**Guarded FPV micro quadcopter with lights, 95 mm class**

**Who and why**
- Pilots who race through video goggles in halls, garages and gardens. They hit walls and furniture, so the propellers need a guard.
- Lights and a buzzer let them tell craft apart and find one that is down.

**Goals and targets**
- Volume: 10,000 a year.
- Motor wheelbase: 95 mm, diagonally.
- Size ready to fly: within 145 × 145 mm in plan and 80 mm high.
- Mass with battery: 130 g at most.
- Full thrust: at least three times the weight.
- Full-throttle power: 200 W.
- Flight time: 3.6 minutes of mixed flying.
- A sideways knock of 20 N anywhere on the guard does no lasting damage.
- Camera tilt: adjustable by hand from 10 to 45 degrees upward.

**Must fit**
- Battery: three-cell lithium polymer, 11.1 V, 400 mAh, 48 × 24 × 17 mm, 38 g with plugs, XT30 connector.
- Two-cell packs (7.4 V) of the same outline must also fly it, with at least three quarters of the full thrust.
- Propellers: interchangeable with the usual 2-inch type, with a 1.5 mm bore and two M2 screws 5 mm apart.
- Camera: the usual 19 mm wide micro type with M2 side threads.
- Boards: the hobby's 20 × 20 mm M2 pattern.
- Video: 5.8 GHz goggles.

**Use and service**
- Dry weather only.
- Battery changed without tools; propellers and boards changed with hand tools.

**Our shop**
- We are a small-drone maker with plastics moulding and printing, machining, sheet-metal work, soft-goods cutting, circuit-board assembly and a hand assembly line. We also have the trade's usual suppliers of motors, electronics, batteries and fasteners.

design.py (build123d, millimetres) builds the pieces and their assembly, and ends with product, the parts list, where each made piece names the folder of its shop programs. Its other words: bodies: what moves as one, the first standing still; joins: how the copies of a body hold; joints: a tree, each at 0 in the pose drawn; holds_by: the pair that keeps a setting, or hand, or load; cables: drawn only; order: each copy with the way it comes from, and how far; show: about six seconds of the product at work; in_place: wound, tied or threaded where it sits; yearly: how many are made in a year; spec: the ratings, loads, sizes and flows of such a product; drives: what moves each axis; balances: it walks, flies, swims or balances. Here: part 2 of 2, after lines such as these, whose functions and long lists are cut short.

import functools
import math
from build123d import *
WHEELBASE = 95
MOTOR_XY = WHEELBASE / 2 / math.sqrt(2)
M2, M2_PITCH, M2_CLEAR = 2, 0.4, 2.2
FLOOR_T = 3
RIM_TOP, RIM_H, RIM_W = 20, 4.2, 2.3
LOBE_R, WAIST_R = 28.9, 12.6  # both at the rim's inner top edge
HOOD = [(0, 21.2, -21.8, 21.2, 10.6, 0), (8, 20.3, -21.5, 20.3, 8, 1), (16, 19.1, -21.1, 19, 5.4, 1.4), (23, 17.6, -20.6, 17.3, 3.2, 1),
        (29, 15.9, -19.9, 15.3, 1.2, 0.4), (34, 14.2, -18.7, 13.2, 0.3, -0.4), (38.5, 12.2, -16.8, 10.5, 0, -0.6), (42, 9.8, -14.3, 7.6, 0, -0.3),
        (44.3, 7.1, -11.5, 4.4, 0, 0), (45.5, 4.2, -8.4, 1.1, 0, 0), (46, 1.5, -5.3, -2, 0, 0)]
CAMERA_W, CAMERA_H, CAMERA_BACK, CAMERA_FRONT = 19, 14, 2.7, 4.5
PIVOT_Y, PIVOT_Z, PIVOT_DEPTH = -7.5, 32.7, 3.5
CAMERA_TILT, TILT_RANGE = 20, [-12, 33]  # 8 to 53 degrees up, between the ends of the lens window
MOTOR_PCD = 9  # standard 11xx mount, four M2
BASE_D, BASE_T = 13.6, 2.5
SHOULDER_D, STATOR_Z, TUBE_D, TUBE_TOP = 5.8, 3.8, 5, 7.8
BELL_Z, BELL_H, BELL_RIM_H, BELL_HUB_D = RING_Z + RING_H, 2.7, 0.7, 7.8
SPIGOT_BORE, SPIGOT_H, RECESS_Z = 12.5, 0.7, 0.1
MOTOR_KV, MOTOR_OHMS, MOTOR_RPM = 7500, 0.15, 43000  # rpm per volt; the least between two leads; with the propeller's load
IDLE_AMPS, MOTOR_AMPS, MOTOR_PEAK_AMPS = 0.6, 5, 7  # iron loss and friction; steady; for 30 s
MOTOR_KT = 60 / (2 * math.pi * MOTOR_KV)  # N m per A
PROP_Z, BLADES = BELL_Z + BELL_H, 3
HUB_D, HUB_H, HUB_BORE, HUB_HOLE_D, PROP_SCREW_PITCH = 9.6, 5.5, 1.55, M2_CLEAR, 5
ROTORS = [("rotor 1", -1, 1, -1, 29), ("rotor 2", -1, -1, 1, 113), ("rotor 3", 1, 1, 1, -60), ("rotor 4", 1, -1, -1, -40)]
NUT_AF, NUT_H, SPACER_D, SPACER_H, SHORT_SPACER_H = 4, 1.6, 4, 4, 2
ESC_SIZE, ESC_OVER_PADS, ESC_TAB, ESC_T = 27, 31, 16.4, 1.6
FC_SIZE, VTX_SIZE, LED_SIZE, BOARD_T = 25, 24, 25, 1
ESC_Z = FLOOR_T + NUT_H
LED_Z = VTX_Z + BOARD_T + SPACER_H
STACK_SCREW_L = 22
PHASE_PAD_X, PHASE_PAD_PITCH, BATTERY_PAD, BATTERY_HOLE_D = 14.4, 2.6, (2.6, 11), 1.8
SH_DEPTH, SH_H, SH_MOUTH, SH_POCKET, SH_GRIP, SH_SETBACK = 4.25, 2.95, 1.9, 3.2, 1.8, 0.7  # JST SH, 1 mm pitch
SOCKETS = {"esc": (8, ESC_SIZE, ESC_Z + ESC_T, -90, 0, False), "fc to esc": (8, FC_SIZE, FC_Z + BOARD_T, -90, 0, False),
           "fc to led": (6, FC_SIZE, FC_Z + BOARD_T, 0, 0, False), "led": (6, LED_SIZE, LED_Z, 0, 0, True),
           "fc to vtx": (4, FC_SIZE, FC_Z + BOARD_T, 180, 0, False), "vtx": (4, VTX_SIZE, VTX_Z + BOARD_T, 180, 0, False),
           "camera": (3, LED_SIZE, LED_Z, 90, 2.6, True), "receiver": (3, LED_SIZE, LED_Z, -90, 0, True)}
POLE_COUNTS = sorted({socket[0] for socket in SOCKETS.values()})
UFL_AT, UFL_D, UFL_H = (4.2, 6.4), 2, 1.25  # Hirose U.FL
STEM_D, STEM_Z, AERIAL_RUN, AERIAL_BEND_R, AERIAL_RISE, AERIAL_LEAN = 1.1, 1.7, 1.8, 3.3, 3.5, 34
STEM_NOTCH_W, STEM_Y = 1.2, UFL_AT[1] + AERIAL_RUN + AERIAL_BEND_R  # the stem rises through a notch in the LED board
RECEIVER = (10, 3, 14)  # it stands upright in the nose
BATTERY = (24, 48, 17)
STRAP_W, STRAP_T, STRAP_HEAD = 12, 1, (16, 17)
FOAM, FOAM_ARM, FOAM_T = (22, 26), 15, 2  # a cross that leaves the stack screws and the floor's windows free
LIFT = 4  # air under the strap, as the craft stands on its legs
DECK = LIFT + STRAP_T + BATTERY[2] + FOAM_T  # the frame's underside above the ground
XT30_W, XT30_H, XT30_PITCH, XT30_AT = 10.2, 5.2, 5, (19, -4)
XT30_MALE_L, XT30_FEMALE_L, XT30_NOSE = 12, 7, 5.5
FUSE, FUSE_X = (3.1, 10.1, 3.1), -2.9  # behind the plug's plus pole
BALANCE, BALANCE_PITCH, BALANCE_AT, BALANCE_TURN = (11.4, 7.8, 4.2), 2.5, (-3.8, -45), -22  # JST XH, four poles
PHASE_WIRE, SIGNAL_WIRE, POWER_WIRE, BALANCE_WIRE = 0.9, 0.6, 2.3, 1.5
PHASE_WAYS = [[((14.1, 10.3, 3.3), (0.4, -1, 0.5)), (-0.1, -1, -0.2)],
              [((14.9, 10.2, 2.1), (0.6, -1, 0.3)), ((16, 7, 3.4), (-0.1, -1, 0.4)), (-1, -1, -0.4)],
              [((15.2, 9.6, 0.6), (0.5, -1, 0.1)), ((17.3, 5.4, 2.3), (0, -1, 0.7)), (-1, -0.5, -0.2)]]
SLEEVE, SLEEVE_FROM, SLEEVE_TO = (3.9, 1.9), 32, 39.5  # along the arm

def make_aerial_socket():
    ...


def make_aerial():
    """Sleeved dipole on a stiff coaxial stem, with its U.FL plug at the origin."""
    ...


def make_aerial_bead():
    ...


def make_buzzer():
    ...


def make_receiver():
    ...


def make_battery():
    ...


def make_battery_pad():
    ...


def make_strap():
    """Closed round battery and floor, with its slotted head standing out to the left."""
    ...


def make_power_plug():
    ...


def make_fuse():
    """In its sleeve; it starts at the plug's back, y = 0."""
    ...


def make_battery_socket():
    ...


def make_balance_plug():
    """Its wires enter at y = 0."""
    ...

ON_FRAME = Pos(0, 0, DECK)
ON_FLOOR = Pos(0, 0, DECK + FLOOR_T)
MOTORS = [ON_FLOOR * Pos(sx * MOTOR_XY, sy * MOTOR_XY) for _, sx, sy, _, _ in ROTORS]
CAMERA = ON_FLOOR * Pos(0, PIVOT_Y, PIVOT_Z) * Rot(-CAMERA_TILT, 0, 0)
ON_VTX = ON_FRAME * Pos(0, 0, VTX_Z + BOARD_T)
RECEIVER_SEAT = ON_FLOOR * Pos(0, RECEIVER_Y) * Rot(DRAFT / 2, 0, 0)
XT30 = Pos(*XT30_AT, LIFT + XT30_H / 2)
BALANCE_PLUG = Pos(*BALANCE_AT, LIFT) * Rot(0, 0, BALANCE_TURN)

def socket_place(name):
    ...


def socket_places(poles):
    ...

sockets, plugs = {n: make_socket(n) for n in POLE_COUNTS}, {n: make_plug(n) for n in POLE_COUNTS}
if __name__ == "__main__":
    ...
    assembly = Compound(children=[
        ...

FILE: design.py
        *[place * plugs[8] for place in socket_places(8)],  # Plug 8 pole
        *[place * plugs[6] for place in socket_places(6)],  # Plug 6 pole
        *[place * plugs[4] for place in socket_places(4)],  # Plug 4 pole
        *[place * plugs[3] for place in socket_places(3)],  # Plug 3 pole
        ON_VTX * Pos(*UFL_AT) * make_aerial_socket(),  # Aerial socket-1
        ON_VTX * Pos(*UFL_AT) * make_aerial(),  # Video aerial-1
        ON_FRAME * Pos(UFL_AT[0], STEM_Y, LED_Z + BOARD_T) * make_aerial_bead(),  # Aerial bead-1
        RECEIVER_SEAT * make_receiver(),  # Receiver-1
        ON_FRAME * Pos(0, 0, LED_Z + BOARD_T) * make_buzzer(),  # Buzzer-1
        Pos(0, 0, DECK - FOAM_T) * make_battery_pad(),  # Battery pad-1
        Pos(0, 0, LIFT + STRAP_T) * make_battery(),  # Battery-1
        Pos(0, 0, LIFT) * make_strap(),  # Battery strap-1
        XT30 * make_power_plug(),  # Power plug-1
        XT30 * Pos(FUSE_X, XT30_MALE_L, 0) * make_fuse(),  # Fuse-1
        XT30 * make_battery_socket(),  # Battery socket-1
        BALANCE_PLUG * make_balance_plug(),  # Balance plug-1
    ])


# ---------------------------------------------------------------- product

def copies(piece, count, unit=0):
    """The copies of a piece in one of several like units."""
    return [f"{piece}-{unit * count + k + 1}" for k in range(count)]


def put(names, way, travel):
    return {"put": names, "from": way, "travel": travel}


def spot(place, point, way, body="frame"):
    """A point of a cable and its direction, both given in that place's coordinates."""
    at = (place * Pos(*point)).position
    return [body, list(at), list(((place * Pos(*point) * Pos(*way)).position - at).normalized())]


def wire(d, colour, *through):
    return {"d": d, "finish": f"{colour} plastic", "through": list(through)}


def socket_copy(name, kind="Socket"):
    poles = SOCKETS[name][0]
    return f"{kind} {poles} pole-{[n for n in SOCKETS if SOCKETS[n][0] == poles].index(name) + 1}"


def phase_leads(sx, sy):
    """Three wires from a winding, through the sleeve and along the arm, then up round the speed controller's edge, each onto the top of its own pad."""
    arm, leads = ON_FLOOR * Rot(0, 0, math.degrees(math.atan2(sy, sx))), []
    for k, (*bends, landing) in enumerate(PHASE_WAYS):
        across, pad = sx * sy * (1 - k) * PHASE_WIRE, (PHASE_PAD_X, (2.5 - k) * PHASE_PAD_PITCH, ESC_Z + ESC_T - FLOOR_T + PHASE_WIRE / 2)
        leads.append(wire(PHASE_WIRE, "black",
                          spot(arm, (WHEELBASE / 2 - 4.4, across, STATOR_Z - 0.5), (-0.3, 0, -1)),
                          *[spot(arm, (along, across, SLEEVE[1] / 2), (-1, 0, 0)) for along in (SLEEVE_TO, SLEEVE_FROM)],
                          spot(arm, (HOOD[0][1] + 1, across, PHASE_WIRE * 0.6), (-1, 0, 0)),
                          *[spot(ON_FLOOR, (sx * x, sy * y, z), (sx * u, sy * v, w)) for (x, y, z), (u, v, w) in [*bends, (pad, landing)]]))
    return leads


def harness(lower, upper, colours):
    """A loop of wires between two plugs that stand one over the other."""
    _, size, z, edge, _, _ = SOCKETS[lower]
    _, upper_size, upper_z, _, _, under = SOCKETS[upper]
    side, low, high = ON_FRAME * Rot(0, 0, edge), z + SH_H / 2, upper_z + (-SH_H if under else SH_H) / 2
    start, end = (s / 2 - SH_SETBACK + SH_GRIP for s in (size, upper_size))
    return [wire(SIGNAL_WIRE, colour, spot(side, (start, y, low), (1, 0, 0)), spot(side, (start + (high - low) / 2, y, (low + high) / 2), (0, 0, 1)),
                 spot(side, (end, y, high), (-1, 0, 0)))
            for k, colour in enumerate(colours) for y in [k - (len(colours) - 1) / 2]]


def camera_lead():
    """A loop behind the camera gives slack for its tilt, and to lift the canopy off the stack."""
    plug, top = socket_place("camera"), LED_Z + BOARD_T
    return [wire(SIGNAL_WIRE, colour, spot(plug, (SH_GRIP, k, SH_H / 2), (1, 0, 0)),
                 spot(ON_FRAME, (k - 2.6, LED_SIZE / 2 + 3.5, top - 0.2), (0, 0, 1)),
                 spot(ON_FRAME, (k - 5, 6.5, top + 8), (-0.1, -1, 0.4)), spot(ON_FRAME, (k - 5, 1.2, top + 14), (0.1, 0, 1)),
                 spot(ON_FRAME, (k - 3.4, 4.8, top + 18.2), (0.2, 1, 0)), spot(ON_FRAME, (k - 1.6, 8.6, top + 14.6), (0.2, 0, -1)),
                 spot(ON_FRAME, (k - 0.6, 4, top + 11), (0.1, -1, 0)),
                 spot(CAMERA, (k, CAMERA_BACK - 1, 0), (0, -1, 0), "camera"))
            for k, colour in ((-1, "red"), (0, "black"), (1, "yellow"))]


def receiver_lead():
    """From the top of the receiver, in a loop, to its plug under the LED board."""
    plug = socket_place("receiver")
    return [wire(SIGNAL_WIRE, colour, spot(RECEIVER_SEAT, (-k, RECEIVER[1] / 2, RECEIVER[2]), (0, 0, 1)),
                 spot(plug, (SH_GRIP + 4.6, k, SH_H / 2 - 1), (-1, 0, 0)), spot(plug, (SH_GRIP, k, SH_H / 2), (-1, 0, 0)))
            for k, colour in ((-1, "red"), (0, "black"), (1, "yellow"))]


def receiver_aerials():
    """Two quarter-wave wires, 31 long, laid up the nose and back over the LED board."""
    high = LED_Z + BOARD_T + 3.3
    return [wire(0.8, "black", spot(RECEIVER_SEAT, (side * 3.4, RECEIVER[1] / 2, RECEIVER[2]), (0, 0.2, 1)),
                 spot(ON_FRAME, (side * 5.4, -LED_SIZE / 2, high), (0, 1, 0)), spot(ON_FRAME, (side * 6.4, 6, high), (0, 1, 0)))
            for side in (-1, 1)]


def power_leads():
    pad_z, front, pole = ESC_Z + ESC_T + POWER_WIRE / 2, -BATTERY[1] / 2, XT30_PITCH / 2
    return [wire(POWER_WIRE, "red", spot(ON_FRAME, (*BATTERY_PAD, pad_z), (0, 1, 0)), spot(ON_FRAME, (BATTERY_PAD[0], 21.5, pad_z), (0, 1, 0)),
                 spot(ON_FRAME, (4, 29.5, -1), (0.3, 0, -1)), spot(ON_FRAME, (14, 24, -14), (0.5, -0.8, -0.5)), spot(XT30, (FUSE_X, XT30_MALE_L + FUSE[1], 0), (0.2, -0.9, -0.3))),
            wire(POWER_WIRE, "black", spot(ON_FRAME, (-BATTERY_PAD[0], BATTERY_PAD[1], pad_z), (0, 1, 0)), spot(ON_FRAME, (-BATTERY_PAD[0], 22.5, pad_z), (0, 1, 0)),
                 spot(ON_FRAME, (0, 32, -2), (0.45, 0.1, -1)), spot(ON_FRAME, (15, 28, -16), (0.8, -0.7, -0.3)), spot(XT30, (pole, XT30_MALE_L, 0), (0, -1, 0))),
            wire(POWER_WIRE, "red", spot(ON_FRAME, (-8.5, front, -5.5), (0.5, -1, -0.2)), spot(ON_FRAME, (8, -40, -8.5), (1, 0, -0.1)),
                 spot(ON_FRAME, (17.5, -29, -13.5), (0, 1, -0.4)), spot(XT30, (-pole, -XT30_FEMALE_L, 0), (0, 1, 0))),
            wire(POWER_WIRE, "black", spot(ON_FRAME, (-8, front, -15), (0.4, -1, -0.2)), spot(ON_FRAME, (8, -36.5, -18.5), (1, 0, 0)),
                 spot(ON_FRAME, (21, -25, -18), (0.15, 1, 0)), spot(XT30, (pole, -XT30_FEMALE_L, 0), (0, 1, 0)))]


def balance_lead():
    return [wire(BALANCE_WIRE, colour, spot(ON_FRAME, (6 + 1.7 * k, -BATTERY[1] / 2, -10), (-0.4, -1, 0)),
                 spot(ON_FRAME, (0.8 + 1.9 * k, -35 - 0.7 * k, -13), (-0.45, -1, -0.5)), spot(BALANCE_PLUG, (BALANCE_PITCH * k, 0, BALANCE[2] / 2), (0, -1, -0.2)))
            for k, colour in ((-1.5, "black"), (-0.5, "white"), (0.5, "white"), (1.5, "red"))]


def propeller_copy(k):
    hand = ROTORS[k][3]
    return f"Propeller {'CCW' if hand > 0 else 'CW'}-{sum(rotor[3] == hand for rotor in ROTORS[:k + 1])}"


def motor_parts(k, pieces):
    return [copy for piece in pieces for copy in copies(piece, 2 if piece.startswith("Bearing") else 1, k)]


def rotor_body(k):
    return [*motor_parts(k, MOTOR_TURNING), propeller_copy(k), *copies("Propeller screw", 2, k)]


def motor_steps(k):
    """A motor comes whole; it drops into its cup with its leads between the guide walls."""
    return [put(motor_parts(k, MOTOR_FIXED | MOTOR_TURNING), ABOVE, 25), put(copies("Motor screw", 4, k), BELOW, 10)]


def board_group(name, *more):
    """A board gets its sockets, and the further steps, aside."""
    soldered = [put([socket_copy(s)], BELOW if SOCKETS[s][5] else ABOVE, 6) for s in BOARD_SOCKETS[name]]
    return {"group": name, "steps": [{"put": [f"{name}-1"]}, *soldered, *more]}


def plug_step(name):
    edge = math.radians(SOCKETS[name][3])
    return put([socket_copy(name, "Plug")], [round(math.cos(edge)), round(math.sin(edge)), 0], 6)


ABOVE, BELOW = [0, 0, 1], [0, 0, -1]
BOARD_SOCKETS = {"Speed controller": ["esc"], "Flight controller": ["fc to esc", "fc to led", "fc to vtx"], "Video transmitter": ["vtx"],
                 "LED board": ["led", "camera", "receiver"]}
PATCH = "with a nylon thread lock patch"  # liquid thread lock would crack the polycarbonate
CAMERA_NAME = "FPV camera, 1/3 inch CMOS, 700 lines, 2.3 mm lens, brass M2 inserts, 5 V 0.5 W"
VTX_NAME = "shielded 5.8 GHz video transmitter module, 20 x 20 mount, 40 channels, 25 to 200 mW, 5 V 2.1 W"
MOTOR_NAME = f"brushless outrunner motor 1104, {MOTOR_KV} KV, {MOTOR_PEAK_AMPS} A peak, shaft 1.5, balanced, with three 26 AWG leads"
# the parts of that motor: material, finish, grams
MOTOR_FIXED = {"Motor base": ("aluminium 6061-T6", "polished aluminium", 0.7), "Stator core": ("electrical steel", "dark green paint", 1.35),
               "Motor winding": ("copper", "copper", 0.8), "Bearing outer ring": ("bearing steel 100Cr6", "steel", 0.13)}
MOTOR_TURNING = {"Motor bell": ("aluminium 6061-T6", "polished aluminium", 0.45), "Rotor ring": ("steel", "black paint", 1.9),
                 "Motor shaft": ("stainless steel 420", "stainless steel", 0.23), "Bearing inner ring": ("bearing steel 100Cr6", "steel", 0.03),
                 "Shaft washer": ("brass", "brass", 0.005), "Shaft clip": ("spring steel", "blackened steel", 0.01)}
MOTOR_THREADS = {"Motor base": (PolarLocations(MOTOR_PCD / 2, 4), 0, BASE_T), "Motor bell": (GridLocations(PROP_SCREW_PITCH, 0, 2, 1), BELL_H, RECESS_Z)}


def motor_piece(piece, material, finish, grams):
    holes, start, end = MOTOR_THREADS.get(piece, ([], 0, 0))
    threads = [{"male": False, "d": M2, "pitch": M2_PITCH, "from": list(hole.position + (0, 0, start)), "to": list(hole.position + (0, 0, end))} for hole in holes]
    return {"bought": MOTOR_NAME, "material": material, "finish": finish, "grams": grams, **({"threads": threads} if threads else {})}


product = {
    "name": "95 mm guarded FPV quadcopter",
    "yearly": 10000,
    "pieces": {
        "Frame": {"folder": "frame", "material": "PC", "finish": "frosted clear plastic"},
        "Canopy": {"folder": "canopy", "material": "PC", "finish": "frosted clear plastic"},
        "Propeller CCW": {"folder": "propeller_ccw", "material": "PC", "finish": "clear"},
        "Propeller CW": {"folder": "propeller_cw", "material": "PC", "finish": "clear"},
        "Battery pad": {"folder": "battery_pad", "material": "foam", "finish": "black foam"},
        "Speed controller": {"folder": "speed_controller", "material": "FR4", "finish": "black plastic"},
        "Flight controller": {"folder": "flight_controller", "material": "FR4", "finish": "black plastic"},
        "LED board": {"folder": "led_board", "material": "FR4", "finish": "black plastic"},
        **{piece: motor_piece(piece, *data) for piece, data in (MOTOR_FIXED | MOTOR_TURNING).items()},
        "Video transmitter": {"bought": VTX_NAME, "material": "FR4", "finish": "black plastic", "grams": 2.1},
        "Transmitter shield": {"bought": VTX_NAME, "material": "nickel silver", "finish": "nickel", "grams": 0.3},
        "Lead sleeve": {"bought": "heat-shrink sleeve 3 mm", "material": "rubber", "finish": "black rubber", "grams": 0.03},
        "Motor screw": {"bought": f"ISO4762 M2x5 {PATCH}", "finish": "zinc steel"},
        "Propeller screw": {"bought": f"ISO4762 M2x8 {PATCH}", "finish": "blackened steel"},
        "Camera screw": {"bought": f"ISO7045 M2x4 {PATCH}", "finish": "blackened steel"},
        "Canopy screw": {"bought": "TAPPING 2x8", "finish": "blackened steel"},
        "Stack screw": {"bought": f"ISO7045 M2x{STACK_SCREW_L} {PATCH}", "finish": "blackened steel"},
        "Stack nut": {"bought": "nylon hexagon nut M2", "material": "PA6", "finish": "black plastic", "grams": 0.02,
                      "threads": [{"male": False, "d": M2, "pitch": M2_PITCH, "from": [0, 0, 0], "to": [0, 0, NUT_H]}]},
        "Short spacer": {"bought": "aluminium round spacer M2 x 2, plain, outside 4", "material": "aluminium 6061-T6", "finish": "black anodised", "grams": 0.05},
        "Spacer": {"bought": "round spacer M2 x 4, bore 2.2, outside 4, nylon", "material": "PA6", "finish": "black plastic", "grams": 0.04},
        "Damping grommet": {"bought": "silicone damping grommet M2, 30 Shore A, for a 3.2 mm hole, 1 mm board", "material": "silicone", "finish": "#3aa0d8 plastic", "grams": 0.06},
        "Grommet sleeve": {"bought": "brass spacer sleeve M2 x 5, bore 2.1, outside 2.6", "material": "brass", "finish": "brass", "grams": 0.08},
        **{f"Socket {n} pole": {"bought": f"JST SH board socket SM0{n}B-SRSS-TB, 1 A", "material": "PA6", "finish": "white plastic", "grams": 0.02 * (n + 1)} for n in POLE_COUNTS},
        **{f"Plug {n} pole": {"bought": f"JST SH plug SHR-0{n}V-S, 1 A", "material": "PA6", "finish": "white plastic", "grams": 0.015 * (n + 1)} for n in POLE_COUNTS},
        "Aerial socket": {"bought": "U.FL coaxial board socket", "material": "brass", "finish": "gold", "grams": 0.02},
        "Video aerial": {"bought": "5.8 GHz sleeved dipole aerial with U.FL plug", "material": "PVC", "finish": "black plastic", "grams": 1},
        "Aerial bead": {"bought": "neutral-cure silicone adhesive, one bead", "material": "silicone", "finish": "white rubber", "grams": 0.04},
        "Receiver": {"bought": "2.4 GHz serial radio receiver, sleeved, with a JST SH lead, 5 V 0.15 W", "material": "FR4", "finish": "black plastic", "grams": 1},
        "Buzzer": {"bought": "active magnetic buzzer 9 x 4.2, 5 V 0.15 W", "material": "PBT-GF30", "finish": "black plastic", "grams": 0.7},
        "Camera": {"bought": CAMERA_NAME, "material": "PC", "finish": "light grey plastic", "grams": 2.2,
                   "threads": [{"male": False, "d": M2, "pitch": M2_PITCH, "from": [s * CAMERA_W / 2, 0, 0], "to": [s * (CAMERA_W / 2 - PIVOT_DEPTH), 0, 0]} for s in (-1, 1)]},
        "Camera lens": {"bought": CAMERA_NAME, "material": "PC", "finish": "black plastic", "grams": 0.8},
        "Battery": {"bought": "lithium polymer pack 3S, 11.1 V 400 mAh 75C, with balance lead", "material": "lithium polymer", "finish": "black plastic", "grams": 37},
        "Battery strap": {"bought": "hook-and-loop strap 12 x 130", "material": "fabric", "finish": "black fabric", "grams": 1},
        "Power plug": {"bought": "XT30 plug, male, 30 A peak", "material": "PA6", "finish": "#e8a818 plastic", "grams": 0.9},
        "Fuse": {"bought": "block fuse 30 A, 10.1 x 3.1 x 3.1, in heat-shrink sleeve", "material": "brass", "finish": "black rubber", "grams": 0.3},
        "Battery socket": {"bought": "XT30 plug, female, 30 A peak", "material": "PA6", "finish": "#e8a818 plastic", "grams": 1},
        "Balance plug": {"bought": "JST XH plug, 4 poles", "material": "PA6", "finish": "black plastic", "grams": 0.4},
    },
    "bodies": {"frame": [], **{rotor[0]: rotor_body(k) for k, rotor in enumerate(ROTORS)}, "camera": ["Camera-1", "Camera lens-1", *copies("Camera screw", 2)]},
    "joins": [*[[socket_copy(s), f"{name}-1", "solder"] for name, sockets in BOARD_SOCKETS.items() for s in sockets],
              *[[socket_copy(s, "Plug"), socket_copy(s), "press"] for s in SOCKETS], ["Video aerial-1", "Aerial socket-1", "press"],  # plugs with detents
              ["Aerial socket-1", "Video transmitter-1", "solder"], ["Buzzer-1", "LED board-1", "solder"],
              ["Camera lens-1", "Camera-1", "glue"],  # screwed in, focused and locked by the camera's maker
              ["Aerial bead-1", "LED board-1", "glue"], ["Aerial bead-1", "Video aerial-1", "glue"],
              ["Receiver-1", "Frame-1", "glue"], ["Battery pad-1", "Frame-1", "glue"],  # both on adhesive tape
              ["Battery strap-1", "Frame-1", "tie"], ["Battery strap-1", "Battery-1", "tie"],  # drawn tight and shut by hook and loop
              ["Fuse-1", "Power plug-1", "solder"],
              ["Battery socket-1", "Power plug-1", "press"]],  # held by its sprung contacts and pulled by hand
    "joints": [*[{"name": rotor[0], "type": "hinge", "on": "frame", "moves": rotor[0], "at": list(place.position), "axis": [0, 0, 1]} for rotor, place in zip(ROTORS, MOTORS)],
               {"name": "camera tilt", "type": "hinge", "on": "frame", "moves": "camera", "at": list(CAMERA.position), "axis": [-1, 0, 0], "range": TILT_RANGE,
                "holds_by": ["Camera screw-1", "Canopy-1"]}],
    "drives": [{"joint": rotor[0], "by": [f"Motor winding-{k + 1}", f"Rotor ring-{k + 1}"], "rated": MOTOR_KT * (MOTOR_AMPS - IDLE_AMPS),
                "peak": MOTOR_KT * (MOTOR_PEAK_AMPS - IDLE_AMPS), "speed": 6 * MOTOR_RPM, "brake": False} for k, rotor in enumerate(ROTORS)],
    "balances": True,
    # Battery, 11.1 V (12.6 V full), 18 A at full stick: battery leads, XT30 pair and 18 AWG power leads to the speed controller's rear pads; red at the plug's square end, through a 30 A fuse.
    # Like all flight packs it has no fuse or protection board: the flight controller measures it and sounds the buzzer, and it is charged off the craft, through its balance plug.
    # Motors, 5 A each and 7 A peak: three half bridges a motor on the speed controller, three 26 AWG leads each; commutation on back-EMF, braking by the bridges.
    # They are wound for two cells. The flight controller scales its output by the measured battery voltage, so that no motor gets over 6.8 V:
    # 54% of a full pack, 61% at 11.1 V. Full stick is then 43,000 rpm and 7 A at most on any pack; a hover takes about 2 A.
    # A temperature sensor among the speed controller's transistors reports over the throttle wires; from 100 degrees C all four motors are eased alike, down to half thrust.
    # Battery, 0.6 A, or 1 A on two cells: eight-wire harness to the flight controller, with four throttle signals.
    # 5 V 0.4 A from the flight controller's converter: four-wire harness to the video transmitter, with video and its control line.
    # By that line the transmitter is held at 25 mW until the craft is armed and the propellers move air through the canopy.
    # 5 V from the same converter, which gives 2 A in all and works down to a battery voltage of 5.5 V: six-wire harness to the LED board, for its eight LEDs and buzzer, the camera (three wires) and the receiver (three wires).
    # 3.3 V from a regulator each on speed controller and flight controller: processors, inertial sensor and video overlay.
    # USB, 5 V 0.15 A: through a diode to the flight controller's regulator only; a second diode keeps it off the 5 V rail.
    # Stop: the pilot's disarm switch or a lost radio link ends the throttle signals; pulling the XT30 cuts everything.
    "cables": [*[lead for _, sx, sy, _, _ in ROTORS for lead in phase_leads(sx, sy)], *power_leads(), *balance_lead(),
               *harness("esc", "fc to esc", ["red", "red", "black", "black", "yellow", "yellow", "white", "white"]),
               *harness("fc to vtx", "vtx", ["red", "black", "yellow", "white"]),
               *harness("fc to led", "led", ["red", "black", "green", "white", "yellow", "grey"]), *camera_lead(), *receiver_lead(), *receiver_aerials()],
    "order": [{"put": ["Frame-1"]}, put(copies("Stack screw", 4), BELOW, 25), put(copies("Stack nut", 4), ABOVE, 25),
              put(["Battery pad-1"], BELOW, 10), {"put": ["Battery strap-1"], "in_place": "threaded"},
              board_group("Speed controller"), put(["@Speed controller"], ABOVE, 25), *[step for k in range(4) for step in motor_steps(k)],
              # the twelve motor wires are laid on their pads and soldered from above while the speed controller lies open; the pads stand clear of the boards over them
              {"put": copies("Lead sleeve", 4), "in_place": "threaded"},
              put(copies("Short spacer", 4), ABOVE, 20),
              board_group("Flight controller", {"put": copies("Damping grommet", 4), "in_place": "threaded"}, put(copies("Grommet sleeve", 4), ABOVE, 8)),
              put(["@Flight controller"], ABOVE, 25), put(copies("Short spacer", 4, 1), ABOVE, 15),
              # the transmitter comes with its two sockets fitted
              {"group": "transmitter", "steps": [{"put": ["Video transmitter-1", "Transmitter shield-1"]}, put([socket_copy("vtx")], ABOVE, 6), put(["Aerial socket-1"], ABOVE, 6)]},
              put(["@transmitter"], ABOVE, 25), put(["Video aerial-1"], ABOVE, 10), put(copies("Spacer", 4), ABOVE, 10),
              # the LED board comes in from the front over the screws, takes the aerial's stem into its notch, and drops
              board_group("LED board", put(["Buzzer-1"], ABOVE, 6)), {"put": ["@LED board"], "path": [[0, 0, AERIAL_RISE], [0, -2.5, 0], [0, -3, 3.5], [0, -30, 0]]},
              put(copies("Stack nut", 4, 1), ABOVE, 10), {"put": ["Aerial bead-1"], "in_place": "poured"},
              *[plug_step(name) for name in SOCKETS],  # the camera's plug comes on its lead and goes in as the canopy is lowered
              put(["Receiver-1"], ABOVE, 20),
              {"group": "head", "steps": [{"put": ["Canopy-1"]}, {"put": ["Camera-1", "Camera lens-1"], "path": [[0, 4, -3], [0, 0, -45]]},
                                          put(["Camera screw-1"], [-1, 0, 0], 12), put(["Camera screw-2"], [1, 0, 0], 12)]},
              put(["@head"], ABOVE, 50), put(copies("Canopy screw", 4), BELOW, 12),
              put([propeller_copy(k) for k in range(4)], ABOVE, 15), put(copies("Propeller screw", 8), ABOVE, 12),
              put(["Battery-1"], [0, -1, 0], 45),
              # the power plug comes with its fuse, soldered to the speed controller's leads, the other two with the battery
              {"group": "fused plug", "steps": [{"put": ["Power plug-1"]}, put(["Fuse-1"], [0, 1, 0], 6)]},
              put(["@fused plug"], [1, 0, 0], 20), put(["Battery socket-1"], [0, -1, 0], 12), put(["Balance plug-1"], [0, -1, 0], 12)],
    "show": [{"light": True, "seconds": 0.5}, {"move": {"camera tilt": TILT_RANGE[1]}, "seconds": 0.8},
             {"move": {rotor[0]: rotor[3] * 360 for rotor in ROTORS}, "seconds": 1.2},
             {"move": {rotor[0]: rotor[3] * 3600 for rotor in ROTORS}, "seconds": 3, "steady": True}, {"move": {"camera tilt": 0}, "seconds": 0.6}],
    "spec": {"grams": 92 + 38, "size": [130, 130, 50 + DECK], "volts": 11.1, "watts": 200, "run_hours": 0.06,
             "loads": [*[{"on": propeller_copy(k), "newtons": 1.2, "way": ABOVE, "at": list((MOTORS[k] * Pos(0, 0, PROP_Z)).position)} for k in range(4)],
                       {"on": "Frame-1", "newtons": 20, "way": [0, 1, 0], "at": [MOTOR_XY, -MOTOR_XY - LOBE_R - RIM_W, DECK + RIM_TOP - RIM_H / 2]}]},
}
